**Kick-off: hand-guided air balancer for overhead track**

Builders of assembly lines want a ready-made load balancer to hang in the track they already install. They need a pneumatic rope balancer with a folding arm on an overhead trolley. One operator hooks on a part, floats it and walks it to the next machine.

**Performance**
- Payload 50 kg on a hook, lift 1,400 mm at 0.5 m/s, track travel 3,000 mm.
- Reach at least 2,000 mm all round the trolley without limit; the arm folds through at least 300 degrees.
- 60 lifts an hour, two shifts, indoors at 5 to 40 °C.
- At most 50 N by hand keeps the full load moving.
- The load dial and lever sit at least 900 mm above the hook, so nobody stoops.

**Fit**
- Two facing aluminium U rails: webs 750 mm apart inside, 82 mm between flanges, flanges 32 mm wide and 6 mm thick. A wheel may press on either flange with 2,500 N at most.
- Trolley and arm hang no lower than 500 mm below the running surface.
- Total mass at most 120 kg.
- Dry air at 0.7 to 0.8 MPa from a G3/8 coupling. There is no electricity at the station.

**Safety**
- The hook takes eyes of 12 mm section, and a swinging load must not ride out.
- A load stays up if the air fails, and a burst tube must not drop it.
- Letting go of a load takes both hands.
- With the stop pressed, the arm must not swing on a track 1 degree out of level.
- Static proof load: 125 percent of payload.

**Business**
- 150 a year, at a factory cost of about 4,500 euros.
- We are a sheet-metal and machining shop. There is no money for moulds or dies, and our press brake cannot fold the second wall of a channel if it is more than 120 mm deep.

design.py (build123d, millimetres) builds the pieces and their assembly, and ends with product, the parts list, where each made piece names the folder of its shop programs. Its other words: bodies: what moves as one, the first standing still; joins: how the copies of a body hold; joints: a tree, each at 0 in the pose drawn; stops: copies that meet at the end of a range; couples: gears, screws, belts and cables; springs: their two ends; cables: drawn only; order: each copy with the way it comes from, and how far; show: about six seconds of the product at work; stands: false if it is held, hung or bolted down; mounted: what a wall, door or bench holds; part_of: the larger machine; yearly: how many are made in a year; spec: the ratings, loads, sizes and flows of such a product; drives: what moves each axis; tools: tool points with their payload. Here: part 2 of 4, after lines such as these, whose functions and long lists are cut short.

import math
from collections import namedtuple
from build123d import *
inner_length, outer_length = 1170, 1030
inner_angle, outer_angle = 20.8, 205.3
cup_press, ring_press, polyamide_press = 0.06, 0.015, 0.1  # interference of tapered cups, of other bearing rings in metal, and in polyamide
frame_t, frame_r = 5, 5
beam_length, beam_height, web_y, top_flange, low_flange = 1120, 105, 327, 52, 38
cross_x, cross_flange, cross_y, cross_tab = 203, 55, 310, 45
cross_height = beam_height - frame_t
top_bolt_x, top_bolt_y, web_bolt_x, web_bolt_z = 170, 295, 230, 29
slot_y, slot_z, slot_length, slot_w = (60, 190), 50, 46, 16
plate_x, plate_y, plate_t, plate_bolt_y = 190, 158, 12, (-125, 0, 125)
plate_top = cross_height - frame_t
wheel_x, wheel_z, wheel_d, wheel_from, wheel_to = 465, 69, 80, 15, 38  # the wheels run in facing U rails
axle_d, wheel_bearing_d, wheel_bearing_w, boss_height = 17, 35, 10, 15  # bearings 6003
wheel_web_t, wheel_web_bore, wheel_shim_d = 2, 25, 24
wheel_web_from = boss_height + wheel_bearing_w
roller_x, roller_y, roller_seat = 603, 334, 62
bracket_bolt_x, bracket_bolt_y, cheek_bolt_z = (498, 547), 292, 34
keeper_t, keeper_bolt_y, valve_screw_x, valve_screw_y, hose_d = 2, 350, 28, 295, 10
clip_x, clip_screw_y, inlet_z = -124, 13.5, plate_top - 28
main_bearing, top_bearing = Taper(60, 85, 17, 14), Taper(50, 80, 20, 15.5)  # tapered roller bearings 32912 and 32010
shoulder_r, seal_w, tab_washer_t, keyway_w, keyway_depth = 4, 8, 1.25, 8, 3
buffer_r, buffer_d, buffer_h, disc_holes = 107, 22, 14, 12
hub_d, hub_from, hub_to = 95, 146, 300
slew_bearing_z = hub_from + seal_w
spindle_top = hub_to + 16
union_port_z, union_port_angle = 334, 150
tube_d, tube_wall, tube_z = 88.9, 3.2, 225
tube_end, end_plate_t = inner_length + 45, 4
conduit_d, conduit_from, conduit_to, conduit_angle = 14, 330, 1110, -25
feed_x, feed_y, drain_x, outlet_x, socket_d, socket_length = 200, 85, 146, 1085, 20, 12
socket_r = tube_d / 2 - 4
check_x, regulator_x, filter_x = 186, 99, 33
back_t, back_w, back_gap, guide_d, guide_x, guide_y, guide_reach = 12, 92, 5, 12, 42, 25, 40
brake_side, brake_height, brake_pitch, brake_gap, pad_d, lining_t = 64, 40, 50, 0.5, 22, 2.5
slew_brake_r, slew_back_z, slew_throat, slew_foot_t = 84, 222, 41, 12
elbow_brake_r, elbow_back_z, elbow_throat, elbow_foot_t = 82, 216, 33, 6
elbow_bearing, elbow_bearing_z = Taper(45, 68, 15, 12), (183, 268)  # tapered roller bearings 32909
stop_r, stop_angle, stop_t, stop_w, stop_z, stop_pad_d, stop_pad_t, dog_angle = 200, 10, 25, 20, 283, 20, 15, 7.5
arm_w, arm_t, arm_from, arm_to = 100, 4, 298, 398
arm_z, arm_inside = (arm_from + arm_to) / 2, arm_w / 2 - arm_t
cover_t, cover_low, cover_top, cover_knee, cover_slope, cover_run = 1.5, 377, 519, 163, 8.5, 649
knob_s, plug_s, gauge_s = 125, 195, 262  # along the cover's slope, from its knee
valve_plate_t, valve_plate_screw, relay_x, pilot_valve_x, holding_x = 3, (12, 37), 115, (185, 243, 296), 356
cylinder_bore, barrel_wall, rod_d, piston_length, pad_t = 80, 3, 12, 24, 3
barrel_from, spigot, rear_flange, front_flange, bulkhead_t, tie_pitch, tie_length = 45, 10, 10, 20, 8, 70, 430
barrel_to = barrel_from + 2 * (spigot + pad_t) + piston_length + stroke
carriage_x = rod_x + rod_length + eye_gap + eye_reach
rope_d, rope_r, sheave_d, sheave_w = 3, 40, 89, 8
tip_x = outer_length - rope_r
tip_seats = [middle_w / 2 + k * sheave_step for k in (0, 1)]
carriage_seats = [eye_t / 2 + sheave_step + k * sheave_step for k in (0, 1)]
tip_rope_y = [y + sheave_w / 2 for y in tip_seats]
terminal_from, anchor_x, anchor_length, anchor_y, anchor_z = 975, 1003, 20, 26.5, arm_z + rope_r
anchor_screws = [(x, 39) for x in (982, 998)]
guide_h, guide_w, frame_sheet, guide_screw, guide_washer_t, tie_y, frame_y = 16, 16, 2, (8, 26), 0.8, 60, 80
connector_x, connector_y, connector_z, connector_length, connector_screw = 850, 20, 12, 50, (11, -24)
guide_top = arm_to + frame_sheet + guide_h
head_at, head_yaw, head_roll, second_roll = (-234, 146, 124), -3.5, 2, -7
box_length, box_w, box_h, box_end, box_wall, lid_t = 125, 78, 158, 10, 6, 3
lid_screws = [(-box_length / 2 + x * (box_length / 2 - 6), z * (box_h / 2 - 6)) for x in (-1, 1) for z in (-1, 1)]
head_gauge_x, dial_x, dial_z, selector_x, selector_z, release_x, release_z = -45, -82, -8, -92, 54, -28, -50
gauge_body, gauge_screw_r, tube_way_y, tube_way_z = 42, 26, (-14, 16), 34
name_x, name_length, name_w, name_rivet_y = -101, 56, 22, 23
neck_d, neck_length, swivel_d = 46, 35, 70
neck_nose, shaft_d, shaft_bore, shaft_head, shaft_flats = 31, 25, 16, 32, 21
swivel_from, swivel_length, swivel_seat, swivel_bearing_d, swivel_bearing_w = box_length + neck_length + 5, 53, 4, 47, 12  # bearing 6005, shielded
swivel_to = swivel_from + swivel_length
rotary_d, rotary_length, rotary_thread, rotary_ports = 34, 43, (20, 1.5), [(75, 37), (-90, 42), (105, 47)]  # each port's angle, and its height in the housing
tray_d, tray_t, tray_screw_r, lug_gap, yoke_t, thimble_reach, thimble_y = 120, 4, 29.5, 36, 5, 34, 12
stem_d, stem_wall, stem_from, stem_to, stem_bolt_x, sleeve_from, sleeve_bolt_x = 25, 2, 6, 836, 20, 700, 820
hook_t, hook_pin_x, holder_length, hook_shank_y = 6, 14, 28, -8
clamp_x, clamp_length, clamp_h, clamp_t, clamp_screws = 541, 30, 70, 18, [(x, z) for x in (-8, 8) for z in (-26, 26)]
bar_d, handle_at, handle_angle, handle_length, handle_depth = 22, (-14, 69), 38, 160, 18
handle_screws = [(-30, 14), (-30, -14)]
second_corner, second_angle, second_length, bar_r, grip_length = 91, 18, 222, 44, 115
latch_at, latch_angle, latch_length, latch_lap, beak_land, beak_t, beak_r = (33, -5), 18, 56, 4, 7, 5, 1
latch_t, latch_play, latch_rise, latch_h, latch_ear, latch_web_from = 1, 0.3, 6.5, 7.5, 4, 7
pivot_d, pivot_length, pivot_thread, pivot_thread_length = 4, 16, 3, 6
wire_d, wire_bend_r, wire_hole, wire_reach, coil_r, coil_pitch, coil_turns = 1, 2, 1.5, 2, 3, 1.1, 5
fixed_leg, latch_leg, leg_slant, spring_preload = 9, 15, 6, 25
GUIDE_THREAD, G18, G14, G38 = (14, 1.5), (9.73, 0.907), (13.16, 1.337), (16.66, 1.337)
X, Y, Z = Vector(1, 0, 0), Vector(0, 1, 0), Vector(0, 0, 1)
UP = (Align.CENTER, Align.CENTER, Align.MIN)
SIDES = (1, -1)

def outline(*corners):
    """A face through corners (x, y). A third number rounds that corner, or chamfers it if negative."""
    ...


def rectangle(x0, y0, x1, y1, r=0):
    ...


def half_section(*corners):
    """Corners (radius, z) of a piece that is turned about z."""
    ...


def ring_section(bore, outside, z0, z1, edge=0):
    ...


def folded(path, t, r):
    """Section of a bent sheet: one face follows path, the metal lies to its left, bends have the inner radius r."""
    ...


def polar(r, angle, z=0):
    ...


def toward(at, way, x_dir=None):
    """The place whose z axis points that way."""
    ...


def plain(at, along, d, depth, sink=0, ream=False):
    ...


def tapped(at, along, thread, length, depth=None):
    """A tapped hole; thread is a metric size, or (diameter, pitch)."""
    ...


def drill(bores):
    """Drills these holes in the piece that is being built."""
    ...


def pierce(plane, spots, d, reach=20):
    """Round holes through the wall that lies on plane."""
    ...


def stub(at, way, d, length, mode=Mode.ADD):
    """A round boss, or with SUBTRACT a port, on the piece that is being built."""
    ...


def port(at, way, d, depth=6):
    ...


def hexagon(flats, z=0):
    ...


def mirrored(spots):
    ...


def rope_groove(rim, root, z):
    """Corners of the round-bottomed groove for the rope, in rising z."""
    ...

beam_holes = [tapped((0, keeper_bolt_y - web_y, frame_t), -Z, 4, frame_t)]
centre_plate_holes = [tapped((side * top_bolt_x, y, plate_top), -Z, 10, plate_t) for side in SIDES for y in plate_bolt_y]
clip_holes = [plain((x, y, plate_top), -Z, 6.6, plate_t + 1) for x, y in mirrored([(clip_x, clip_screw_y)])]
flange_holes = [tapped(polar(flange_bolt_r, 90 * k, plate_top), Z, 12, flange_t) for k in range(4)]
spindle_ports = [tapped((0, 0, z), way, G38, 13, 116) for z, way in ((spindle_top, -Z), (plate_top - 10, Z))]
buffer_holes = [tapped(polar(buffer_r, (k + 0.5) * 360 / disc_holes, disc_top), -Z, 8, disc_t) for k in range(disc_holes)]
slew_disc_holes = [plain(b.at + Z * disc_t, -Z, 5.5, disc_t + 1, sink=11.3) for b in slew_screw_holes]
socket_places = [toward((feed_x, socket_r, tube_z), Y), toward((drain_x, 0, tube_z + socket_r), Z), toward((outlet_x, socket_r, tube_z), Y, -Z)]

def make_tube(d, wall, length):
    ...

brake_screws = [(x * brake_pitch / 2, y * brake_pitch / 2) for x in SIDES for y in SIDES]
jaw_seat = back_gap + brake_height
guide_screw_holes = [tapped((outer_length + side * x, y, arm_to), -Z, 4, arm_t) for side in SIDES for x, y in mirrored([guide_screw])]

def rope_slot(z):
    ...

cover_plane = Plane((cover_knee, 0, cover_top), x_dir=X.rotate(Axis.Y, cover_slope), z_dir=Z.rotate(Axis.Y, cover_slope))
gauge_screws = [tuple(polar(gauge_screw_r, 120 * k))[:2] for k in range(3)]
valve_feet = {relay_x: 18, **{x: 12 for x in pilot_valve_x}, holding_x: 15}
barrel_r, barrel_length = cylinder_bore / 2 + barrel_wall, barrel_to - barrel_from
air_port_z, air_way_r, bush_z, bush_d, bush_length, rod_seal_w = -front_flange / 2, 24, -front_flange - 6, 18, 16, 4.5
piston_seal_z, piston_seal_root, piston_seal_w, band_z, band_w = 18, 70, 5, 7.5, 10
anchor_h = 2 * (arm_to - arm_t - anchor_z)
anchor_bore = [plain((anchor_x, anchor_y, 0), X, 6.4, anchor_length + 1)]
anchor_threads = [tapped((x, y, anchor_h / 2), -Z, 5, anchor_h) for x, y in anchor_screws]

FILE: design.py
def make_anchor_block():
    """Holds a rope's stud beside the tip sheaves; its tail reaches back to the screws."""
    tail, end, inner, step, wall = anchor_screws[0][0] - 6, anchor_x + anchor_length, anchor_y - 4.5, anchor_y + 6, arm_inside - 0.5
    with BuildPart() as block:
        extrude(outline((tail, step), (anchor_x, step), (anchor_x, inner), (end, inner), (end, wall), (tail, wall)), anchor_h / 2, both=True)
        drill(anchor_bore + anchor_threads)
    return block.part


guide_holes = [plain((x, y, guide_top), -Z, 4.5, guide_h + 1) for x, y in mirrored([guide_screw])]
rope_holes = [plain((x, y, guide_top), -Z, 6, guide_h + 1, sink=12) for x, y in mirrored([(0, tip_rope_y[0])])]


def make_rope_guide():
    """One half; the two meet at the ropes, so they can be renewed with the ropes in place."""
    with BuildPart() as guide:
        extrude(Plane.XY.offset(guide_top) * outline((0, -35), (guide_w, -35, 3), (guide_w, 35, 3), (0, 35)), -guide_h)
        drill(guide_holes + rope_holes)
    return guide.part


def make_guide_frame():
    """Guards the rope guide; the spare turns of hose are tied to its ends."""
    x0, x1, high = outer_length - 22, outer_length + 22, guide_top - 1
    with BuildPart() as frame:
        extrude(Plane.XZ * folded([(x0, high), (x0, arm_to), (x1, arm_to), (x1, high)], frame_sheet, frame_sheet), 50, both=True)
        extrude(Plane.XY.offset(arm_to) * rectangle(outer_length - 12, -frame_y, outer_length + 12, frame_y, 4), frame_sheet)
        extrude(rope_slot(arm_to), frame_sheet, mode=Mode.SUBTRACT)
        pierce(Plane.XY.offset(arm_to), [(b.at.X, b.at.Y) for b in guide_screw_holes] + mirrored([(outer_length, tie_y)]), 4.5)
    return frame.part


# ---------------------------------------------------------------- head and tool
box_face, box_open = box_w / 2, lid_t - box_w / 2
lid_holes = [tapped((x, box_open, z), Y, 4, 9) for x, z in lid_screws]
head_gauge_holes = [tapped((head_gauge_x + x, y, box_h / 2), -Z, 3, box_wall + 2) for x, y in gauge_screws]
box_ports = [plain((0, 0, 0), -X, shaft_d, box_end + 1), plain((-box_length, 0, 0), X, shaft_d, box_end + 1),
             plain((dial_x, box_face, dial_z), -Y, 20.5, box_wall + 1), plain((selector_x, box_face, selector_z), -Y, 22.5, box_wall + 1),
             plain((release_x, box_face, release_z), -Y, 22.5, box_wall + 1)]
box_ports += [plain((x, box_face, z), -Y, 5.5, box_wall + 1) for x, z in handle_screws]
name_holes = [plain((x, y, box_h / 2), -Z, 3.1, box_wall + 1) for x, y in mirrored([(name_x, name_rivet_y)])]
tube_ways = [tapped((0, y, tube_way_z), -X, G14, box_end) for y in tube_way_y]


def box_outline():
    return rectangle(-box_length, -box_h / 2, 0, box_h / 2, 7)


def box_pocket():
    return rectangle(box_end - box_length, box_wall - box_h / 2, -box_end, box_h / 2 - box_wall, 14)


def make_head_box():
    with BuildPart() as box:
        face = Plane.XZ.offset(-box_open)
        extrude(face * box_outline(), box_open - box_face)
        chamfer(box.faces().sort_by(Axis.Y)[-1].edges(), 2)
        extrude(face * box_pocket(), box_open - box_face + box_wall, mode=Mode.SUBTRACT)
        pierce(Plane.XY.offset(box_h / 2), [(head_gauge_x, 0)], gauge_body + 1, box_wall + 1)
        drill(lid_holes + head_gauge_holes + name_holes + box_ports + tube_ways)
    return box.part


def make_name_plate():
    top = Plane.XY.offset(box_h / 2)
    with BuildPart() as plate:
        extrude(top * rectangle(name_x - name_w / 2, -name_length / 2, name_x + name_w / 2, name_length / 2, 2), 1)
        pierce(top, [(b.at.X, b.at.Y) for b in name_holes], 3.1)
    return plate.part


def make_head_lid():
    with BuildPart() as lid:
        face = Plane.XZ.offset(-box_open)
        extrude(face * box_outline(), lid_t)
        pierce(face, lid_screws, 4.5)
    return lid.part


dial_ticks, dial_t = [(polar(31, a), polar(36, a)) for a in range(-135, 136, 27)], 1


def make_dial():
    """Scale of the load regulator: a tick to 5 kg."""
    with BuildPart() as dial:
        revolve(ring_section(20.5, 78, 0, dial_t), Axis.Z)
        with BuildSketch(Plane.XY.offset(dial_t)):
            for a, b in dial_ticks:
                with Locations((a + b) / 2):
                    Rectangle((b - a).length, 0.2, rotation=math.degrees(math.atan2(a.Y, a.X)))
        extrude(amount=-0.3, mode=Mode.SUBTRACT)
    return dial.part


neck_holes = [tapped((neck_d / 2, 0, neck_length / 2), -X, 6, (neck_d - shaft_d) / 2 + 0.5)]


shaft_from, shaft_seat = box_length - box_end - 20, swivel_from + swivel_seat
shaft_to, shaft_flat_length = shaft_seat + swivel_bearing_w + 13, 8


def make_neck():
    """Spacer between the box and the inner ring of the bearing."""
    bore, nose = shaft_d / 2 + 0.05, shaft_seat - box_length
    with BuildPart() as neck:
        revolve(half_section((bore, 0, -1), (neck_d / 2, 0, -1), (neck_d / 2, neck_length, -1), (neck_nose / 2, neck_length), (neck_nose / 2, nose, -0.5), (bore, nose, -0.5)), Axis.Z)
        drill(neck_holes)
    return neck.part


shaft_port = tapped((0, 0, shaft_to), -Z, rotary_thread, 10.5)


def make_swivel_shaft():
    """The tool hangs on its head. One locknut on M25 x 1.5, inside the box, clamps bearing, neck and box; the flats hold against it. Three tubes lie loose in its bore."""
    r, bore, wall, head = shaft_d / 2, shaft_bore / 2, box_length - box_end, shaft_seat + swivel_bearing_w
    with BuildPart() as shaft:
        revolve(half_section((bore, shaft_from), (r, shaft_from, -1.2), (r, wall), (r - 1.2, wall), (r - 1.2, wall + 4), (r, wall + 4), (r, head), (shaft_head / 2, head, -0.5),
                             (shaft_head / 2, shaft_to, -1), (bore, shaft_to)), Axis.Z)
        for side in SIDES:
            extrude(Plane.XY.offset(shaft_from) * rectangle(side * shaft_flats / 2, -r, side * shaft_d, r), shaft_flat_length, mode=Mode.SUBTRACT)
        drill([shaft_port])
    return shaft.part


tray_screw_holes = [tapped(polar(tray_screw_r, 45 + 90 * k, swivel_length), -Z, 5, 12) for k in range(4)]
elbow_ways = [plain(polar(swivel_d / 2, a, z), -polar(1, a), 7.5, 14) for a, z in rotary_ports]


def make_swivel_housing():
    """The hanging tool keeps the bearing on its shoulder. No seal rubs in it, so the ropes can hold it still while the head turns."""
    r, bore, seat, top = swivel_d / 2, neck_nose / 2 + 0.5, (swivel_bearing_d - ring_press) / 2, swivel_seat + swivel_bearing_w
    with BuildPart() as housing:
        revolve(half_section((seat + 0.3, swivel_length, -1), (r, swivel_length, -0.8), (r, 0, -2), (bore, 0, -0.5), (bore, swivel_seat - 1), (21, swivel_seat - 1),
                             (21, swivel_seat), (seat, swivel_seat), (seat, top + 1), (seat + 0.3, top + 2)), Axis.Z)
        drill(tray_screw_holes + elbow_ways)
    return housing.part


tray_hose_r, tray_hose_hole, spiral_d = 48, 16, 13


def make_hose_tray():
    """The spiral hose settles on it; it carries the lugs for the rope thimble."""
    with BuildPart() as tray:
        Cylinder(tray_d / 2, tray_t, align=UP)
        pierce(Plane.XY, [(b.at.X, b.at.Y) for b in tray_screw_holes], 5.5)
        pierce(Plane.XY, [(tray_hose_r, 0)], tray_hose_hole)
        pierce(Plane.XY, [(0, 0)], rotary_d + 1)
    return tray.part


def make_yoke_lug():
    with BuildPart() as lug:
        extrude(Plane.XZ * outline((-14, 0), (14, 0), (14, thimble_reach + 14, 13), (-14, thimble_reach + 14, 13)), yoke_t / 2, both=True)
        pierce(Plane.XZ, [(0, thimble_reach)], 10.3)
    return lug.part


thimble_r = 12


def make_rope_thimble():
    r, end = thimble_r + 3, lug_gap / 2 - 0.2
    grooves = [corner for side in (-1, 1) for corner in rope_groove(r, thimble_r - rope_d / 2 - 0.1, side * thimble_y)]
    with BuildPart() as thimble:
        revolve(half_section((5.05, -end, -0.5), (r, -end, -0.5), *grooves, (r, end, -0.5), (5.05, end, -0.5)), Axis.Z)
    return thimble.part


def cross_hole(z, d):
    return [plain((0, d / 2, z), -Y, 6.6, d + 1)]


stem_socket_holes, stem_holes, sleeve_holes = cross_hole(stem_bolt_x, 35), cross_hole(stem_bolt_x, stem_d) + cross_hole(sleeve_bolt_x, stem_d), cross_hole(sleeve_bolt_x, 30)


def make_stem_socket():
    """Held in the box by a locknut on M25 x 1.5."""
    r, bore = shaft_d / 2, stem_d / 2 + 0.1
    with BuildPart() as socket:
        revolve(half_section((0, -box_end - 12), (r, -box_end - 12, -1.2), (r, -box_end - 2), (r - 1.2, -box_end - 2), (r - 1.2, 2 - box_end), (r, 2 - box_end), (r, 0),
                             (17.5, 0, -0.5), (17.5, 32, -1), (bore, 32, -1), (bore, stem_from), (0, stem_from)), Axis.Z)
        drill(stem_socket_holes)
    return socket.part


def make_stem():
    with BuildPart() as stem:
        revolve(ring_section(stem_d - 2 * stem_wall, stem_d, stem_from, stem_to), Axis.Z)
        drill(stem_holes)
    return stem.part


def make_stem_sleeve():
    """Stiffens the stem round the hook holder."""
    with BuildPart() as sleeve:
        revolve(ring_section(stem_d + 0.2, 30, sleeve_from, stem_to), Axis.Z)
        drill(sleeve_holes)
    return sleeve.part


hook_tang = 5
holder_holes = cross_hole(sleeve_bolt_x - stem_to, stem_d - 2 * stem_wall) + [plain((15, 0, hook_pin_x), -X, 6, 31)]


def make_hook_holder():
    r = stem_d / 2 - stem_wall - 0.15
    with BuildPart() as holder:
        revolve(half_section((0, -30), (r, -30, -1), (r, 0), (15, 0, -0.5), (15, 8), (10, holder_length), (0, holder_length)), Axis.Z)
        extrude(Plane.XY.offset(hook_tang) * rectangle(-hook_t / 2 - 0.1, -16, hook_t / 2 + 0.1, 16), holder_length, mode=Mode.SUBTRACT)
        drill(holder_holes)
    return holder.part


def on_latch(along, across):
    """A point of the shut latch, in the hook's plane."""
    return tuple(Vector(latch_at) + polar(along, latch_angle) + polar(across, latch_angle + 90))[:2]


latch_w = hook_t + 2 * (latch_play + latch_t)
pivot_nut_z = latch_w / 2 + 0.2
coil_angle = 360 * coil_turns + 90 - latch_angle + leg_slant
coil_z, coil_length = -pivot_nut_z - wire_d / 2, coil_pitch * coil_angle / 360
fixed_end = Vector(-coil_r, -fixed_leg)
latch_end = polar(coil_r, 90 + latch_angle - leg_slant) + polar(latch_leg, latch_angle - leg_slant)
# Each end of the spring bears on one side of its hole
fixed_eye, latch_eye = (end + Z.cross(end).normalized() * side * (wire_hole - wire_d) / 2 for end, side in zip((fixed_end, latch_end), SIDES))
hook_holes = [plain(p + Z * hook_t / 2, -Z, d, hook_t + 2) for p, d in ((X * hook_pin_x, 6.2), (Vector(latch_at), pivot_d + 0.1), (Vector(latch_at) + fixed_eye, wire_hole))]


def make_hook():
    """Flat hook; its seat lies on the stem's axis, and the latch shuts on the land inside its beak."""
    point = latch_length - latch_lap - beak_r
    beak = [(*on_latch(point + beak_land, latch_rise), 3), (*on_latch(point, latch_rise), beak_r), (*on_latch(point, latch_rise + beak_t), beak_t / 2)]
    with BuildPart() as hook:
        extrude(outline((hook_tang, -12), (hook_tang, 11), (28, 11, 6), (44, hook_shank_y, 10), (102, hook_shank_y, 11), (102, 16, 11), *beak, (104, 28, 12), (119, 12, 22), (117, -24, 20), (38, -24, 12)),
                hook_t / 2, both=True)
        drill(hook_holes)
    return hook.part


def make_hook_latch():
    """Channel along x from its pivot. It opens only inward, until it straddles the shank; a load that rises in the bowl presses it shut."""
    w, low = latch_w / 2, latch_rise - latch_h
    with BuildPart() as latch:
        extrude(Plane.YZ.offset(-latch_ear) * folded([(-latch_ear, -w), (latch_rise, -w), (latch_rise, w), (-latch_ear, w)], latch_t, latch_t), latch_ear + latch_length)
        side = outline((-latch_ear, -latch_ear, latch_ear), (latch_ear, -latch_ear, latch_ear), (3 * latch_ear, low, latch_ear), (latch_length, low, 2), (latch_length, latch_rise),
                       (latch_web_from, latch_rise), (latch_web_from, latch_ear, 0.4), (-latch_ear, latch_ear, latch_ear))
        extrude(side, w, both=True, mode=Mode.INTERSECT)
        pierce(Plane.XY, [(0, 0)], pivot_d + 0.2)
        pierce(Plane.XY, [latch_eye.rotate(Axis.Z, -latch_angle)], wire_hole)
    return latch.part


def make_latch_spring():
    """Torsion spring on the pivot, as it sits with the latch shut; opening winds it tighter. One end is hooked in the hook, the other in the latch."""
    with BuildPart() as spring:
        with BuildLine():
            coil = Helix(coil_pitch, coil_length, coil_r, center=(0, 0, coil_z), direction=(0, 0, -1))
            for end, root in ((fixed_end, coil @ 0), (latch_end, coil @ 1)):
                FilletPolyline(root, end + Z * root.Z, end + Z * wire_reach, radius=wire_bend_r)
        with BuildSketch(Plane(fixed_end + Z * wire_reach)):
            Circle(wire_d / 2)
        sweep()
    return spring.part


clamp_gap = 1
clamp_cap_holes = [plain((x, clamp_t, z), -Y, 5.5, clamp_t + 1) for x, z in clamp_screws]
clamp_base_holes = [tapped((x, clamp_gap / 2, z), Y, 5, 13, clamp_t) for x, z in clamp_screws]


def clamp_outline():
    return outline((clamp_gap / 2, -clamp_h / 2), (clamp_t, -clamp_h / 2, 4), (clamp_t, clamp_h / 2, 4), (clamp_gap / 2, clamp_h / 2))


def make_clamp_half(holes):
    with BuildPart() as clamp:
        extrude(Plane.YZ * clamp_outline(), clamp_length / 2, both=True)
        pierce(Plane.YZ, [(0, 0)], stem_d, clamp_length)
        drill(holes)
    return clamp.part


def make_clamp_cap():
    return make_clamp_half(clamp_cap_holes)


def make_clamp_base():
    return make_clamp_half(clamp_base_holes)


second_way = polar(1, second_angle)
second_tangent = bar_r * math.tan(math.radians(90 - second_angle) / 2)


def make_second_bar():
    corner = Vector(0, second_corner)
    with BuildPart() as bar:
        with BuildLine():
            FilletPolyline((0, clamp_t), corner, corner + second_way * second_length, radius=bar_r)
        with BuildSketch(Plane.XZ.offset(-clamp_t)):
            Circle(bar_d / 2)
            Circle(bar_d / 2 - 2, mode=Mode.SUBTRACT)
        sweep()
    return bar.part


handle_way, handle_root = polar(1, handle_angle), Vector(handle_at)
handle_block_h = 44
handle_block_holes = [plain(handle_root, -handle_way, bar_d, handle_depth), tapped(handle_root - handle_way * 9 + Z * handle_block_h / 2, -Z, 6, 12, 13)]
handle_block_holes += [tapped((x, box_face, z), Y, 5, 9) for x, z in handle_screws]


def handle_block_outline():
    across = Z.cross(handle_way) * 17
    near, far = handle_root - across, handle_root + across
    back = far - handle_way * 21
    return outline((back.X, box_face), (near.X, box_face), (near.X, near.Y, 1), (far.X, far.Y, 2), (back.X, back.Y, 6))


def make_handle_block():
    with BuildPart() as block:
        extrude(handle_block_outline(), handle_block_h / 2, both=True)
        drill(handle_block_holes)
    return block.part


def make_handle_bar():
    return make_tube(bar_d, 2, handle_depth + handle_length)


# ---------------------------------------------------------------- standard parts
def make_hex_bolt(d, length, flange=0):
    flats, high = {6: (10, 4), 8: (13, 5.3), 10: (16, 6.4), 12: (18, 7.5)}[d]
    with BuildPart() as bolt:
        extrude(hexagon(flats), high)
        revolve(half_section((0, -length), (d / 2, -length, -0.6), (d / 2, 0), (flats * 0.6, 0), (flats * 0.6, high - 1.2), (flats / 2 - 0.3, high), (0, high)), Axis.Z, mode=Mode.INTERSECT)
        revolve(half_section((0, -length), (d / 2, -length, -0.6), (d / 2, 0), (0, 0)), Axis.Z)
        if flange:
            stub((0, 0, 0), Z, flange, 2)
    return bolt.part


def make_socket_screw(d, length, head="cap", flange=0):
    r, key = d / 2, {3: 2, 4: 2.5, 5: 3, 6: 4, 8: 5}[d]
    button = {3: 5.7, 4: 7.6, 5: 9.5, 6: 10.5, 8: 14}[d] / 2
    cap = {3: 5.5, 4: 7, 5: 8.5, 6: 10, 8: 13}[d] / 2
    top, corners = {"cap": (d, [(r, 0), (cap, 0), (cap, d, -0.1 * d)]),
                    "button": (0.55 * d, [(r, 0), (button, 0), (button, 0.08 * d), (0.75 * button, 0.55 * d, 0.5 * d)]),
                    "sunk": (0, [(r, -0.62 * d), (1.12 * d, 0)])}[head]
    with BuildPart() as screw:
        revolve(half_section((0, -length), (r, -length, -0.1 * d), *corners, (0, top)), Axis.Z)
        if flange:
            stub((0, 0, 0), Z, flange, 1.1)
        extrude(hexagon(key + (head == "cap") * 0.5, top), -0.35 * d, mode=Mode.SUBTRACT)
    return screw.part


def make_shoulder_screw(d, length, size, thread_length):
    with BuildPart() as screw:
        revolve(half_section((0, -length - thread_length), (size / 2, -length - thread_length, -0.3), (size / 2, -length), (d / 2, -length), (d / 2, 0), (d / 2 + 1.5, 0), (d / 2 + 1.5, 3, -0.3), (0, 3)), Axis.Z)
        extrude(hexagon(d / 2, 3), -1.5, mode=Mode.SUBTRACT)
    return screw.part


def make_set_screw(d, length):
    with BuildPart() as screw:
        revolve(half_section((0, -length), (d / 2, -length, -0.6), (d / 2, 0), (0, 0)), Axis.Z)
        extrude(hexagon(d / 2), -d / 2, mode=Mode.SUBTRACT)
    return screw.part


def make_nut(d, locking=False, high=0):
    flats, full, collar = {3: (5.5, 2.4, 1.6), 6: (10, 5.2, 1.8), 8: (13, 6.8, 2.4), 10: (16, 8.4, 3), 12: (18, 10.8, 3.6)}[d]
    with BuildPart() as nut:
        extrude(hexagon(flats), high or full)
        if locking:
            revolve(half_section((0, full), (0.47 * flats, full), (0.4 * flats, full + collar), (0, full + collar)), Axis.Z)
        Hole(d / 2)
    return nut.part


def make_threaded_rod(d, length):
    with BuildPart() as rod:
        revolve(half_section((0, -length), (d / 2, -length, -0.6), (d / 2, 0), (0, 0)), Axis.Z)
    return rod.part


def make_ring(bore, outside, high, edge=0):
    """Washers, bushes, bands and the inner rings of bearings."""
    with BuildPart() as ring:
        revolve(ring_section(bore, outside, 0, high, edge), Axis.Z)
    return ring.part


def make_outer_ring(inside, outside, w):
    """Outer ring of a ball bearing, with its balls and sunk seals."""
    r, land = inside / 2 + 0.05, outside / 2 - 2.8
    with BuildPart() as ring:
        revolve(half_section((r, 0.3), (land, 0.3), (land, 0), (outside / 2, 0), (outside / 2, w), (land, w), (land, w - 0.3), (r, w - 0.3)), Axis.Z)
    return ring.part


def make_taper_ring(bearing, cup):
    """Cone with its rollers, or cup, of a tapered roller bearing; z = 0 is the back of the cone."""
    bore, outside, w, front = *bearing[:3], bearing.w - bearing.cup_w
    race = lambda z: outside / 2 - 1.5 - 4.5 * z / w
    corners = [(race(front) + 0.05, front), (outside / 2, front), (outside / 2, w), (race(w) + 0.05, w)] if cup else [(bore / 2, 0), (race(0) - 4, 0), (race(2), 2), (race(w - 1), w - 1), (bore / 2 + 3, w), (bore / 2, w)]
    with BuildPart() as ring:
        revolve(half_section(*corners), Axis.Z)
    return ring.part


def make_lip_seal(bore, outside, w):
    a, b = bore / 2, outside / 2
    with BuildPart() as seal:
        revolve(half_section((a + 0.8, 0), (b, 0), (b, w), (b - 1.5, w), (b - 1.5, 1.5), (a + 2.5, 1.5), (a + 2.5, w - 2), (a + 0.8, w - 2), (a, w - 3.5)), Axis.Z)
    return seal.part


def make_cup_seal(bore, outside, w):
    """U-cup in a groove of these sizes; its thin lips open toward +z, and only their tips touch."""
    a, b = bore / 2, outside / 2
    with BuildPart() as seal:
        revolve(half_section((a + 0.3, 0), (b - 0.3, 0), (b - 0.3, w / 2), (b + 0.15, w - 0.5), (b - 0.6, w), (b - 1.1, w / 2), (a + 1.1, w / 2), (a + 0.6, w),
                             (a - 0.15, w - 0.5), (a + 0.3, w / 2)), Axis.Z)
    return seal.part


def make_tab_washer():
    """Its inner tab lies in the keyway; one outer tab is bent into a slot of the nut once that is set."""
    r = top_bearing.bore / 2
    with BuildPart() as washer:
        revolve(ring_section(2 * r + 0.1, 61, 0, tab_washer_t), Axis.Z)
        extrude(rectangle(r - 2.5, -3, r + 1, 3), tab_washer_t)
        with PolarLocations(33.5, 12, 360 / 13, 360 * 12 / 13):
            Box(7, 5, tab_washer_t, align=UP)
        extrude(Plane.XZ * outline((30, 0), (34.3, 0), (34.3, 6), (33, 6), (33, tab_washer_t), (30, tab_washer_t)), 2.5, both=True)
    return washer.part


def make_locknut(d, outside, high):
    with BuildPart() as nut:
        revolve(half_section((d / 2, 0), (outside / 2 - 3, 0), (outside / 2, 2), (outside / 2, high, -1), (d / 2, high)), Axis.Z)
        with PolarLocations(outside / 2, 4):
            Box(4.5, 6, high, align=UP, mode=Mode.SUBTRACT)
    return nut.part


def make_o_ring(bore, cord):
    with BuildPart() as ring:
        Torus((bore + cord) / 2, cord / 2)
    return ring.part


def make_puck(d, high):
    with BuildPart() as puck:
        revolve(half_section((0, 0), (d / 2, 0, -0.4), (d / 2, high, -0.4), (0, high)), Axis.Z)
    return puck.part


def make_rivet(d, grip):
    with BuildPart() as rivet:
        revolve(half_section((0, -grip - 1.2), (0.75 * d, -grip - 1.2), (0.75 * d, -grip), (d / 2, -grip), (d / 2, 0), (0.85 * d, 0), (0.5 * d, 1.4), (0, 1.4)), Axis.Z)
    return rivet.part


def make_guide_band():
    with BuildPart() as band:
        revolve(ring_section(cylinder_bore - 3.1, cylinder_bore - 0.1, 0, band_w), Axis.Z, 357)
    return band.part


def make_spring_pin(d, length):
    with BuildPart() as pin:
        revolve(ring_section(0.6 * d, d + 0.08, 0, length, 0.3), Axis.Z, 345)
    return pin.part


def make_grommet(bore, hole, wall, lip, both=True):
    """Sits in a wall that lies under z = 0."""
    a, b, c = bore / 2, hole / 2, hole / 2 + lip
    under = [(b, -wall), (c, -wall), (b, -wall - 2), (a, -wall - 2)] if both else [(b, -wall), (a, -wall)]
    with BuildPart() as grommet:
        revolve(half_section((a, 1.5), (c, 1.5, -0.5), (c, 0), (b, 0), *under), Axis.Z)
    return grommet.part


def make_slot_grommet():
    """Fills a hose way of a cross member, and grips the hose against the pull of the coil."""
    with BuildPart() as grommet:
        for lip, z, high in ((2, 0, 2), (0, -frame_t, frame_t), (1, -frame_t - 2, 2)):
            x, y = slot_length / 2 + lip, slot_w / 2 + lip
            extrude(Plane.XY.offset(z) * rectangle(-x, -y, x, y, y), high)
        Hole(hose_d / 2)
    return grommet.part


ferrule_from, ferrule_length = 30, 14


def make_ferrule():
    with BuildPart() as ferrule:
        extrude(rectangle(-5, -3.5, 5, 3.5, 3.5), ferrule_length)
        extrude(rectangle(-rope_d, -rope_d / 2, rope_d, rope_d / 2, rope_d / 2), ferrule_length, mode=Mode.SUBTRACT)
    return ferrule.part


def make_elbow_stop_pad():
    with BuildPart() as pad:
        revolve(half_section((0, -8), (3, -8, -0.6), (3, 0), (stop_pad_d / 2, 0), (stop_pad_d / 2, stop_pad_t, 1.5), (0, stop_pad_t)), Axis.Z)
    return pad.part


def make_hose_clip():
    """Clamp block under the centre plate."""
    top = plate_top - plate_t
    with BuildPart() as clip:
        extrude(Plane.YZ * outline((-20, top), (20, top), (20, inlet_z - 10, 4), (-20, inlet_z - 10, 4)), 12, both=True)
        pierce(Plane.YZ, [(0, inlet_z)], hose_d)
        for side in SIDES:
            port((0, side * clip_screw_y, top), -Z, 6, 16)
    return clip.part


def make_lining():
    with BuildPart() as lining:
        extrude(rectangle(-11, -25, 11, 25, 6), lining_t)
    return lining.part


# ---------------------------------------------------------------- bought air parts; threads point to -z
def make_fitting(thread, tube, elbow=False, high=18, wall=1):
    """Push-in fitting; an elbow's mouth looks along +x."""
    d = thread[0]
    with BuildPart() as fitting:
        stub((0, 0, 0), -Z, d, 8)
        extrude(hexagon(math.ceil(d + 2.5)), 5)
        stub((0, 0, 5), Z, tube + 5, high - 5 + elbow * (tube / 2 + 2))
        if elbow:
            stub((0, 0, high), X, tube + 3.6, 20)
            port((20, 0, high), -X, tube, 20)
        else:
            port((0, 0, high), -Z, tube, 10)
        port((0, 0, -8), Z, tube - 2 * wall, high + 8)
    return fitting.part


def make_union_outlet():
    """Long push-in fitting that stands out through the cap."""
    with BuildPart() as fitting:
        revolve(half_section((3, -8), (G18[0] / 2, -8), (G18[0] / 2, 0), (7, 0), (7, 40, -1), (4, 40), (4, 28), (3, 28)), Axis.Z)
    return fitting.part


def make_union_part(housing):
    """Rotary union on the spindle."""
    z = union_port_z - spindle_top
    with BuildPart() as union:
        if housing:
            revolve(half_section((8.05, 7), (17, 7, -1), (17, 33, -1), (0, 33), (0, 28), (8.05, 28)), Axis.Z)
            port((17, 0, z), -X, G18[0], 11)
        else:
            revolve(half_section((4, -11), (G38[0] / 2, -11), (G38[0] / 2, 0), (8, 0), (8, 27.9), (4, 27.9)), Axis.Z)
            extrude(hexagon(22), 6.9)
            port((0, 0, -11), Z, 8, 39)
            port((9, 0, z), -X, 6, 18)
    return union.part


rotary_z, tube_r, elbow_reach_out, elbow_branch = shaft_to - swivel_from, 5.3, tray_hose_r - rotary_d / 2, 16


def make_rotary_part(housing):
    """Rotary joint with three passages, one above the other, parted by lapped gaps. Three tubes are plugged into the end of its stem."""
    r, stem = rotary_d / 2, 10
    with BuildPart() as rotary:
        if housing:
            revolve(half_section((stem + 0.05, 3.1), (r, 3.1, -0.5), (r, rotary_length, -1), (0, rotary_length), (0, rotary_length - 3), (stem + 0.05, rotary_length - 3)), Axis.Z)
            for a, z in rotary_ports:
                port(polar(r, a, z - rotary_z), -polar(1, a), 5, 6)
        else:
            stub((0, 0, -8), Z, rotary_thread[0], rotary_length + 4.9)
            extrude(hexagon(24), 3)
            for k in range(3):
                port(polar(tube_r, 120 * k, -8), Z, 4, 10)
    return rotary.part


def make_swivel_elbow():
    """Long push-in elbow; it reaches through the swivel housing, and so keeps the rotary joint's housing from turning."""
    wall = (swivel_d - rotary_d) / 2 + 0.5
    with BuildPart() as elbow:
        revolve(half_section((0, -5), (2.5, -5), (2.5, 0), (3.6, 0), (3.6, wall), (4.2, wall), (4.2, elbow_reach_out + 4, -1), (0, elbow_reach_out + 4)), Axis.Z)
        extrude(hexagon(8, wall), 4)
        stub((0, 0, elbow_reach_out), X, 7.6, elbow_branch)
        port((elbow_branch, 0, elbow_reach_out), -X, 4, elbow_branch)
        port((0, 0, -5), Z, 2, elbow_reach_out + 5)
    return elbow.part


def make_feed_elbow():
    """From the check valve into the reservoir; the branch looks along +x."""
    high, reach = feed_y - socket_r - socket_length, feed_x - check_x
    with BuildPart() as elbow:
        stub((0, 0, 0), -Z, G14[0], 9)
        extrude(hexagon(19), 8)
        stub((0, 0, 8), Z, 17, high)
        stub((0, 0, high), X, 15, reach)
        stub((reach, 0, high), X, G14[0], 9)
        port((0, 0, -9), Z, 7, high + 11)
        port((0, 0, high), X, 7, reach + 9)
    return elbow.part


check_length, unit_w = 52, 40


def make_check_valve():
    with BuildPart() as valve:
        extrude(hexagon(19), check_length)
        port((0, 0, 0), Z, G14[0], 11)
        port((0, 0, check_length), -Z, G14[0], 11)
        Hole(3.5)
    return valve.part


def make_air_unit(nipple, regulator):
    """Body of the supply regulator or the filter; air flows along +x and leaves by the nipple."""
    w = unit_w / 2
    with BuildPart() as unit:
        extrude(Plane.XY.offset(-20) * rectangle(-w, -w, w, w, -5), 40)
        stub((w, 0, 0), X, 17, nipple)
        stub((w + nipple, 0, 0), X, G14[0], 9)
        if regulator:
            revolve(half_section((0, 20), (19, 20), (19, 28), (14, 36), (14, 40), (0, 40)), Axis.Z)
            extrude(Plane.XZ.offset(-w) * rectangle(-14, -14, 14, 14, 3), -4)
            port((0, w + 4, 0), -Y, G18[0], 2)  # the front gauge port is plugged
        else:
            revolve(half_section((17, 20), (19, 20), (19, 26), (17, 26)), Axis.Z)
            stub((0, 0, 20), Z, 18, 28)  # the 40 micron element
        port((-w, 0, 0), X, G14[0], 11)
        port((-w, 0, 0), X, 7, unit_w + nipple + 9)
    return unit.part


def make_filter_bowl():
    with BuildPart() as bowl:
        revolve(half_section((15, 20), (17, 20), (17, 66, 12), (4, 66), (4, 72), (0, 72), (0, 64), (15, 64, 10)), Axis.Z)
    return bowl.part


def make_knob(d, high, flutes=12):
    with BuildPart() as knob:
        revolve(half_section((0, 0), (d / 2, 0), (d / 2, high, 2), (0, high)), Axis.Z)
        with Locations((0, 0, high * 0.3)), PolarLocations(d / 2 + 0.8, flutes):
            Cylinder(1.5, high, align=UP, mode=Mode.SUBTRACT)
    return knob.part


def make_drain_cock():
    with BuildPart() as cock:
        revolve(half_section((0, -9), (G14[0] / 2, -9), (G14[0] / 2, 0), (5, 0), (5, 8), (8.5, 8), (8.5, 17, -1), (0, 17)), Axis.Z)
        extrude(hexagon(16), 5)
    return cock.part


brake_rod, brake_port_z, brake_sink = 1, 14, 6.5
brake_mouths = [((s * 12, brake_side / 2 + 8, brake_port_z), X * s, 4) for s in SIDES]


def make_brake_cylinder():
    w = brake_side / 2
    with BuildPart() as body:
        extrude(rectangle(-w, -w, w, w, 5), brake_height)
        for side in SIDES:  # sensor grooves and the waist of the profile
            extrude(Plane.XY.offset(8) * rectangle(-17, side * (w - 3), 17, side * (w + 3), 2.5), brake_height - 16, mode=Mode.SUBTRACT)
        stub((0, w - 3, brake_port_z), Y, 10, 16)
        add_mouths(brake_mouths)
        port((0, 0, brake_height), -Z, 16.1, 30)
        for x, y in brake_screws:
            port((x, y, 0), Z, 11, brake_sink)
            port((x, y, 0), Z, 6.6, brake_height)
    return body.part


def make_brake_rod():
    with BuildPart() as rod:
        stub((0, 0, brake_height - 30), Z, 16, 30 + brake_rod)
    return rod.part


def make_valve(size, screws, mouths, bonnet=0):
    """A valve block on z = 0 with tapped feet, and push-in mouths (place, way, tube)."""
    with BuildPart() as valve:
        extrude(rectangle(-size[0] / 2, -size[1] / 2, size[0] / 2, size[1] / 2, 4), size[2])
        if bonnet:
            revolve(half_section((0, size[2]), (bonnet / 2, size[2]), (bonnet / 2, size[2] + 14, -4), (0, size[2] + 14)), Axis.Z)
        for x, y in screws:
            port((x, y, 0), Z, 5, 10)
        add_mouths(mouths)
    return valve.part


def add_mouths(mouths):
    for at, way, tube in mouths:
        stub(Vector(at) - way * 9, way, tube + 4, 9)
        port(at, -way, tube, 7)


shutoff_mouths = [((44, 0, 22), X, 10), ((-44, 0, 22), -X, 10)]
pilot_size = (32, 38, 28)
relay_mouths = {"in": ((-34, 0, 24), -X, 8), "out": ((34, 14, 40), X, 8), "head": ((34, -14, 40), X, 8), "tool": ((-34, 0, 53), -X, 6),
                "stop": ((16, -29, 23), X, 4), "pilot": ((34, 0, 16), X, 4)}
shuttle_mouths = {"out": ((-24, 0, 16), -X, 4), "load": ((24, 10, 16), X, 4), "tool": ((-8, -22, 15), -X, 4)}

overspeed_mouths = {"out": ((-24, 10, 16), -X, 4), "sense": ((-8, -22, 7), -X, 4)}
overspeed_inlet, inlet_depth = Vector(-8, pilot_size[1] / 2, 12), 5
stop_mouths = {"in": ((-8, -22, 23), -X, 4), "run": ((8, 22, 7), X, 4), "brakes": ((-8, 22, 23), -X, 4), "hold": ((24, -10, 16), X, 4)}
holding_mouths = {"in": ((-26, 14, 40), -X, 8), "out": ((26, 0, 12), X, 8), "pilot": ((-26, -10, 16), -X, 4)}
panel_mouths = {"in": ((-29, 0, -30), -X, 6), "gauge": ((29, 0, -30), X, 4), "out": ((-29, -12, -14), -X, 4)}
dial_mouths = {"in": ((0, 26, -14), Y, 4), "through": ((26, 0, -14), X, 4), "button": ((26, 10, -14), X, 4), "gauge": ((12, 12, -27), -Z, 4), "out": ((-4, -26, -18), -Y, 4)}
selector_mouths = {"in": ((6, 23, -18), Y, 4), "out": ((-6, -6, -36), -Z, 4), "reset": ((7, 7, -36), -Z, 4)}
release_mouths = {"in": ((6, 0, -36), -Z, 4), "out": ((-5, 0, -36), -Z, 4)}


def make_shutoff_valve():
    with BuildPart() as valve:
        add(make_valve((72, 36, 40), [(s * valve_screw_x, 0) for s in SIDES], shutoff_mouths))
        pierce(Plane.YZ, [(0, 22)], 9, 50)
        stub((0, 0, 40), Z, 26, 5)
        extrude(Plane.XY.offset(45) * rectangle(-17, -4, 17, 4, 3), 12)
    return valve.part


def make_pilot_valve(mouths):
    return make_valve(pilot_size, mirrored([(0, valve_feet[pilot_valve_x[0]])]), mouths.values())


def make_overspeed_valve():
    """Its inlet is tapped M5 for the release throttle."""
    with BuildPart() as valve:
        add(make_pilot_valve(overspeed_mouths))
        port(overspeed_inlet, -Y, 5, inlet_depth)
    return valve.part


throttle_nipple, throttle_high, throttle_branch = 4, 8, 17
throttle_mouth = ((throttle_branch, 0, throttle_high), X)


def make_release_throttle():
    """The load pilot passes in freely, and out by a needle. That is set and locked so that the release of the rated load takes 3.5 s, which leaves the air fuse open."""
    with BuildPart() as throttle:
        revolve(half_section((0, -throttle_nipple), (2.5, -throttle_nipple), (2.5, 0), (3.5, 0), (3.5, 3), (4.5, 3), (4.5, 14, -0.5), (1.5, 14), (1.5, 19), (2.5, 19), (2.5, 24, -0.5), (0, 24)), Axis.Z)
        extrude(hexagon(8), 3)
        extrude(hexagon(7, 14), 2)  # the needle's locknut
        stub((0, 0, throttle_high), X, 8, throttle_branch)
        port(throttle_mouth[0], -X, 4, throttle_branch)
        port((0, 0, -throttle_nipple), Z, 2, throttle_nipple + throttle_high)
    return throttle.part


def make_holding_valve():
    """Shuts the cylinder both ways unless its pilot has pressure. Its button, under the cover's plug, bleeds the cylinder and so lowers a stranded load."""
    with BuildPart() as valve:
        add(make_valve((36, 44, 50), mirrored([(0, valve_feet[holding_x])]), holding_mouths.values()))
        stub((0, 0, 50), Z, 12, 16)
    return valve.part


fuse_mouth = ((-22, 0, 22), -X)


def make_air_fuse():
    """In the cylinder's port. It snaps shut when the load falls faster than 0.6 m/s, and its bleed then lets the load down at 0.05 m/s."""
    with BuildPart() as fuse:
        stub((0, 0, 0), -Z, G14[0], 9)
        extrude(hexagon(19), 34)
        stub((0, 0, 22), -X, 13, 22)
        port(fuse_mouth[0], X, 8, 22)
        port((0, 0, -9), Z, 6, 33)
    return fuse.part


def make_panel_valve(d, side, depth, wall, proud, mouths):
    """Regulator or selector behind a wall whose outside is z = 0; its threaded neck stands through."""
    with BuildPart() as valve:
        extrude(Plane.XY.offset(-wall) * rectangle(-side / 2, -side / 2, side / 2, side / 2, 5), -depth)
        stub((0, 0, -wall), Z, d, wall + proud)
        add_mouths(mouths.values())
    return valve.part


def make_release_valve():
    """Its button is narrower than the neck, so the panel nut passes over it."""
    with BuildPart() as valve:
        add(make_panel_valve(22, 30, 22, box_wall, 10, release_mouths))
        stub((0, 0, 10), Z, 18, 7)
    return valve.part


def screw_heads(places, d):
    """Heads of a bought part's own screws."""
    for place in places:
        with Locations(place):
            Cylinder(d / 2, 1, align=UP)
            with Locations((0, 0, 1)):
                Box(d, 0.7, 1.2, mode=Mode.SUBTRACT)


def make_dial_nut():
    with BuildPart() as nut:
        revolve(ring_section(20, 56, 0, 8, 1.5), Axis.Z)
        screw_heads([Pos(polar(23.5, 30 + 120 * k, 8)) for k in range(3)], 5)
    return nut.part


def make_dial_knob():
    with BuildPart() as knob:
        revolve(half_section((0, 0), (14, 0), (14, 6), (21, 6), (21, 28, 3), (0, 28)), Axis.Z)
        extrude(Plane.XY.offset(6) * outline((10, -12), (34, -3, 1), (34, 3, 1), (10, 12)), 9)
    return knob.part


def make_selector_lever():
    with BuildPart() as lever:
        stub((0, 0, 0), Z, 21, 5)
        extrude(rectangle(-10, -3.5, 20, 3.5, 3), 17)
    return lever.part


def make_blanking_plug():
    with BuildPart() as plug:
        revolve(half_section((0, -5), (14, -5), (14.7, -cover_t), (14.25, -cover_t), (14.25, 0), (17, 0), (15, 1.5), (0, 1.5)), Axis.Z)
    return plug.part


gauge_depth, gauge_rim = 26, 3


def make_gauge():
    """Panel gauge with a three-hole flange, 0 to 10 bar."""
    r = gauge_body / 2
    with BuildPart() as gauge:
        revolve(half_section((0, -gauge_depth), (r, -gauge_depth, -2), (r, 0), (31, 0), (31, gauge_rim, -1), (r + 1, gauge_rim), (r, 6), (r - 1.5, 6), (r - 1.5, 2), (1.5, 2), (1.5, 5), (0, 5)), Axis.Z)
        extrude(Plane.XY.offset(4.2) * outline((-5, -4), (11, 12), (-4.5, -2.5)), 0.6)
        pierce(Plane.XY, gauge_screws, 3.4)
        add_mouths([((0, 0, -gauge_depth - 8), -Z, 4)])
    return gauge.part


def make_gauge_face():
    with BuildPart() as face:
        revolve(ring_section(3, gauge_body - 3, 2, 3.8), Axis.Z)
        with Locations((0, 0, 3.8)), PolarLocations(16, 11, -135, 270, endpoint=True):
            Box(4, 0.7, 0.8, mode=Mode.SUBTRACT)
    return face.part


def make_grip():
    bore = bar_d / 2 - 0.25  # it is stretched over its bar
    with BuildPart() as grip:
        revolve(half_section((bore, 0), (21, 0, 1), (21, 4, 1), (14.5, 9, 4), (15.5, grip_length / 2, 200), (14.5, grip_length, 3), (0, grip_length), (0, grip_length - 3), (bore, grip_length - 3)), Axis.Z)
    return grip.part


button_at, button_port, button_screw, button_box_length = (22, 18, 12), (37, -22, 20), (22, 0, -16), 44


def make_button_box():
    """Push-button valve on a handle bar, which runs along x; its tubes come in one sheath."""
    with BuildPart() as box:
        extrude(Plane.YZ * outline((-22, -16, 5), (22, -16, 5), (22, 30, -8), (-22, 30, 3)), button_box_length)
        extrude(Plane.XY.offset(30) * rectangle(3, -20, button_box_length - 3, 10, 3), 5)
        pierce(Plane.YZ, [(0, 0)], bar_d, button_box_length)
        port(button_at, Y, 18, 5)
        screw_heads([toward((button_at[0] + x * 14, 22, z), Y) for x in SIDES for z in (-6, 17)], 4)
        port(button_screw, Z, 5, 8)
        port(button_port, Y, 10)
    return box.part


terminal_length = anchor_x + anchor_length + 10 - terminal_from


def make_rope_terminal():
    with BuildPart() as terminal:
        revolve(half_section((rope_d / 2, 0), (3.2, 0, -0.6), (3.2, 20), (3, 25), (3, terminal_length, -0.6), (0, terminal_length), (0, 22), (rope_d / 2, 22)), Axis.Z)
        extrude(hexagon(8, 22), 3)
    return terminal.part


def make_supply_coupling():
    with BuildPart() as coupling:
        revolve(half_section((4, -30), (G38[0] / 2, -30), (G38[0] / 2, -18), (13, -18, -1), (13, 14, -1), (9, 14), (9, 26), (5, 26), (5, 12), (4, 12)), Axis.Z)
    return coupling.part


joiner_length = 44


def make_hose_joiner():
    with BuildPart() as joiner:
        stub((0, 0, 0), Z, 18, joiner_length)
        extrude(hexagon(19, joiner_length / 2 - 4), 8)
        Hole(hose_d / 2)
    return joiner.part


connector_mouths = [((0, 0, connector_z + 5), -X, 4), ((0, 0, connector_z - 5), -X, 4), ((connector_length, 0, connector_z), X, spiral_d), ((connector_length - 4, -19, connector_z), X, 8)]


def make_hose_connector():
    """Steps the supply down to 4 mm, and gathers it and the two pilot tubes into the sheath of the spiral hose."""
    with BuildPart() as connector:
        stub((0, 0, connector_z), X, 21, connector_length)
        stub((connector_length - 26, -19, connector_z), X, 13, 22)
        extrude(rectangle(3, -34, 21, 8, 2), 3)
        extrude(rectangle(20, -20, 36, 4), connector_z)
        pierce(Plane.XY, [connector_screw], 4.5, 4)
        for mouth, out, tube in connector_mouths:
            port(mouth, -out, tube, 8)
    return connector.part


def make_hose_tie():
    """Through a hole of the guide frame, and round its end and the spare turns of hose."""
    with BuildPart() as tie:
        extrude(Plane.YZ * rectangle(tie_y - 0.5, -1, frame_y + 1, 33, 1.5), 1.8, both=True)
        extrude(Plane.YZ * rectangle(tie_y + 0.5, 0, frame_y, 32), 1.8, both=True, mode=Mode.SUBTRACT)
    return tie.part


def make_rope_clip():
    """Keeps the two ropes side by side."""
    with BuildPart() as clip:
        extrude(rectangle(-6, -14, 6, 14, 5.5), 4, both=True)
        pierce(Plane.XY, mirrored([(0, tip_rope_y[0])]), rope_d)
    return clip.part


# ---------------------------------------------------------------- where everything sits
HERE = Location()
INNER = Rot(0, 0, inner_angle)
ELBOW = INNER * Pos(inner_length, 0, 0)
OUTER = Pos(ELBOW.position) * Rot(0, 0, outer_angle)
COVER = OUTER * Location(cover_plane)
CYLINDER = OUTER * toward((0, 0, arm_z), X, Y)
FRONT = OUTER * toward((barrel_to, 0, arm_z), -X, -Y)
BRAKES = [INNER * toward((-slew_brake_r, 0, slew_back_z), -Z, -X), ELBOW * toward((elbow_brake_r, 0, elbow_back_z), Z, X)]
HEAD = Pos(head_at) * Rot(0, 0, head_yaw) * Rot(head_roll, 0, 0)
STEM, SHAFT = HEAD * toward((0, 0, 0), X, Z), HEAD * toward((0, 0, 0), -X, Z)
LATCH = HEAD * Pos(stem_to, 0, 0) * Pos(latch_at)
CLAMP = HEAD * Pos(clamp_x, 0, 0) * Rot(second_roll, 0, 0)
BARS = [HEAD * Pos(handle_root) * Rot(0, 0, handle_angle), CLAMP * Pos(0, second_corner, 0) * Rot(0, 0, second_angle)]
DIAL, SELECTOR, RELEASE = (HEAD * toward((x, box_face, z), Y, X) for x, z in ((dial_x, dial_z), (selector_x, selector_z), (release_x, release_z)))
GAUGES = [COVER * Pos(gauge_s, 0, 0), HEAD * Pos(head_gauge_x, 0, box_h / 2)]
FEED = INNER * toward((feed_x, socket_r + socket_length, tube_z), Y, -X)
UNION = INNER * Pos(0, 0, spindle_top) * Rot(0, 0, union_port_angle)
SHUTOFF = toward((0, valve_screw_y, cross_height), -Z, X)
BEAMS = [Rot(0, 0, turn) * Pos(0, web_y, 0) for turn in (180, 0)]
CORNERS = [(x, y) for y in (-1, 1) for x in (-1, 1)]


def spot(frame, *point):
    return (frame * Pos(*point)).position


def way(frame, direction=Z):
    return spot(frame, direction) - frame.position


rope_exit, rope_end = spot(OUTER, outer_length, 0, guide_top), spot(SHAFT, 0, 0, swivel_to + tray_t + thimble_reach)
rope_way, stem_way = (rope_end - rope_exit).normalized(), way(HEAD, X)
thimble_axis = stem_way.cross(rope_way).normalized()
rope_joints = ("rope swing.tilt", "rope swing.lean", "rope swing.turn", "head swing", "swivel")
eased, lifted_out, turned_away = (dict(zip(rope_joints, angles)) for angles in ((-2, -8.2, 0.8, 0.7, -7.3), (-11, -34, 7, 4, 0), (0, -70, 0, 115, 0)))
tilt_axis = thimble_axis.cross(X).normalized()
upright_lean = math.degrees(math.atan(-thimble_axis.Z / tilt_axis.Z))
upright = Z.rotate(Axis((0, 0, 0), tilt_axis.cross(thimble_axis)), upright_lean)
in_service = {"rope swing.lean": upright_lean, "rope swing.turn": rope_way.get_angle(upright), "head swing": stem_way.get_angle(rope_way)}
SWIVEL = toward(spot(SHAFT, 0, 0, swivel_from), -stem_way, thimble_axis.cross(stem_way))
TRAY = SWIVEL * Pos(0, 0, swivel_length)
eye_way = way(SWIVEL, X.rotate(Axis.Y, 155))
EYES = [toward(rope_end - thimble_axis * side * thimble_y, eye_way, thimble_axis.cross(eye_way)) for side in SIDES]
STOP = ELBOW * Pos(-stop_r, 0, 0)
CONDUIT = INNER * Pos(0, 0, tube_z) * Rot(conduit_angle, 0, 0) * toward((conduit_from, (tube_d + conduit_d) / 2, 0), X, Y)


def seats(frame, bores, lift=0):
    """Places of the screws for these holes, their heads standing off by lift."""
    return [frame * toward(b.at - b.along * lift, -b.along) for b in bores]


def raised(places, z):
    return [p * Pos(0, 0, z) for p in places]


def flipped(places, z=0):
    return [p * Pos(0, 0, z) * Rot(180, 0, 0) for p in places]


wheels = [toward((x * wheel_x, y * web_y, wheel_z), Y * y) for x, y in CORNERS] + [Pos(x * roller_x, y * roller_y, roller_seat) for x, y in CORNERS]
wheel_bearings = [p * Pos(0, 0, boss_height + k * (wheel_bearing_w + wheel_web_t)) for p in wheels for k in (0, 1)]
top_bolts = [Pos(x * top_bolt_x, y * top_bolt_y, beam_height) for x, y in CORNERS]
web_bolts = [toward((x * web_bolt_x, y * web_y, web_bolt_z), Y * y) for x, y in CORNERS]  # heads outside, clear of the rail
bracket_bolts = [Pos(x * bolt, y * bracket_bolt_y, beam_height) for x, y in CORNERS for bolt in bracket_bolt_x]
bracket_bolts += [toward((x * bracket_bolt_x[1], y * web_y, cheek_bolt_z), Y * y) for x, y in CORNERS]
buffers = seats(HERE, buffer_holes[8:10])
slew_bearings = [INNER * Pos(0, 0, slew_bearing_z), INNER * toward((0, 0, hub_to), -Z)]
elbow_bearings = [ELBOW * Pos(0, 0, elbow_bearing_z[0]), ELBOW * toward((0, 0, elbow_bearing_z[1]), -Z)]
brake_cylinders, pad_z = raised(BRAKES, back_gap), jaw_seat + brake_rod
sheaves = [OUTER * toward((carriage_x, s * y, arm_z), Y * -s) for y in carriage_seats for s in SIDES] + [OUTER * toward((tip_x, s * y, arm_z), Y * s) for y in tip_seats for s in SIDES]
anchors = [OUTER * Pos(0, 0, anchor_z) * Rot(90 - 90 * s, 0, 0) for s in SIDES]
swivel_elbows = [SWIVEL * toward(polar(rotary_d / 2, a, z), polar(1, a), polar(1, a - math.copysign(90, a))) for a, z in rotary_ports]
air_units = [INNER * Pos(x, feed_y, tube_z) for x in (regulator_x, filter_x)]
RELAY, SHUTTLE, OVERSPEED, STOP_VALVE, HOLDING = (OUTER * Pos(x, 0, arm_to + valve_plate_t) for x in valve_feet)
THROTTLE = OVERSPEED * toward(overspeed_inlet, Y, X)
REAR, FUSE = CYLINDER * Pos(0, 0, barrel_from), OUTER * Pos(barrel_to - air_port_z, 0, arm_z + barrel_r)
OUTLET = INNER * socket_places[2] * Pos(0, 0, socket_length)
KNOB = COVER * Pos(knob_s, 0, 0)
button_boxes = [BARS[0] * Pos(1, 0, 0), BARS[1] * Pos(55, 0, 0)]
stem_bolts = [STEM * toward((0, d / 2, z), Y) for z, d in ((stem_bolt_x, 35), (sleeve_bolt_x, 30))]
COUPLING, JOINER = Pos(-228, -30, 34), toward((-270, -262, 16), -X)
CONNECTOR = OUTER * Pos(connector_x, connector_y, arm_to)
CLIP = toward((22, -32, 405), (-0.8, 0, -0.6), (-0.6, 0, 0.8))

at = {
    "Supply coupling": [COUPLING], "Hose joiner": [JOINER],
    "Side beam": BEAMS,
    "Cross member": [Rot(0, 0, turn) * Pos(cross_x, 0, 0) for turn in (180, 0)],
    "Centre plate": [HERE],
    "Plate washer": seats(HERE, centre_plate_holes, frame_t),
    "Plate bolt": seats(HERE, centre_plate_holes, frame_t + 2),
    "Frame bolt": top_bolts + web_bolts,
    "Frame nut": flipped(top_bolts + web_bolts, -2 * frame_t),
    "Axle boss": wheels[:4], "Roller spacer": wheels[4:], "Wheel": wheels[:4], "Guide roller": wheels[4:], "Axle": wheels[:4], "Roller pin": wheels[4:],
    "Wheel bearing inner": wheel_bearings, "Wheel bearing outer": wheel_bearings, "Wheel shim": raised(wheels, wheel_web_from),
    "Axle nut": flipped(wheels, -frame_t),
    "Roller bracket": [Rot(0, 0, 180), HERE], "Left roller bracket": [HERE, Rot(0, 0, 180)],
    "Bracket cheek": [Pos(0, y * (web_y - 1.5 * frame_t), 0) * Rot(0, 0, 90 - 90 * x) for x, y in CORNERS],
    "Bracket bolt": bracket_bolts, "Bracket nut": flipped(bracket_bolts, -2 * frame_t),
    "Keeper": [Pos(0, keeper_bolt_y, frame_t)], "Keeper bolt": seats(BEAMS[1], beam_holes, keeper_t),
    "Shut-off valve": [SHUTOFF], "Shut-off screw": [Pos(s * valve_screw_x, valve_screw_y, beam_height) for s in SIDES],
    "Spindle": [HERE], "Spindle flange": [HERE],
    "Slot grommet": [toward((-cross_x, slot_y[1], slot_z), -X, Z)],
    "Hose clip": [Pos(clip_x, 0, 0)], "Clip screw": seats(HERE, clip_holes),
    "Flange bolt": seats(HERE, flange_holes, plate_t),
    "Inlet elbow": [toward(spindle_ports[1].at, -Z, -X)],
    "Slew disc": [HERE], "Slew disc screw": seats(HERE, slew_disc_holes),
    "Stop buffer": buffers, "Buffer screw": raised(buffers, buffer_h),
    "Slew hub": [INNER], "Inner tube": [INNER], "Elbow hub": [ELBOW], "End plate": [INNER * toward((tube_end, 0, tube_z), X)],
    "Port socket": [INNER * p for p in socket_places], "Reservoir outlet": [OUTLET],
    "Conduit": [CONDUIT], "Conduit grommet": flipped([CONDUIT]) + raised([CONDUIT], conduit_to - conduit_from),
    "Elbow stop": [STOP], "Elbow stop pad": [STOP * toward((0, s * stop_w / 2, stop_z), Y * s) for s in SIDES], "Stop dog": [OUTER * Rot(0, 0, dog_angle)],
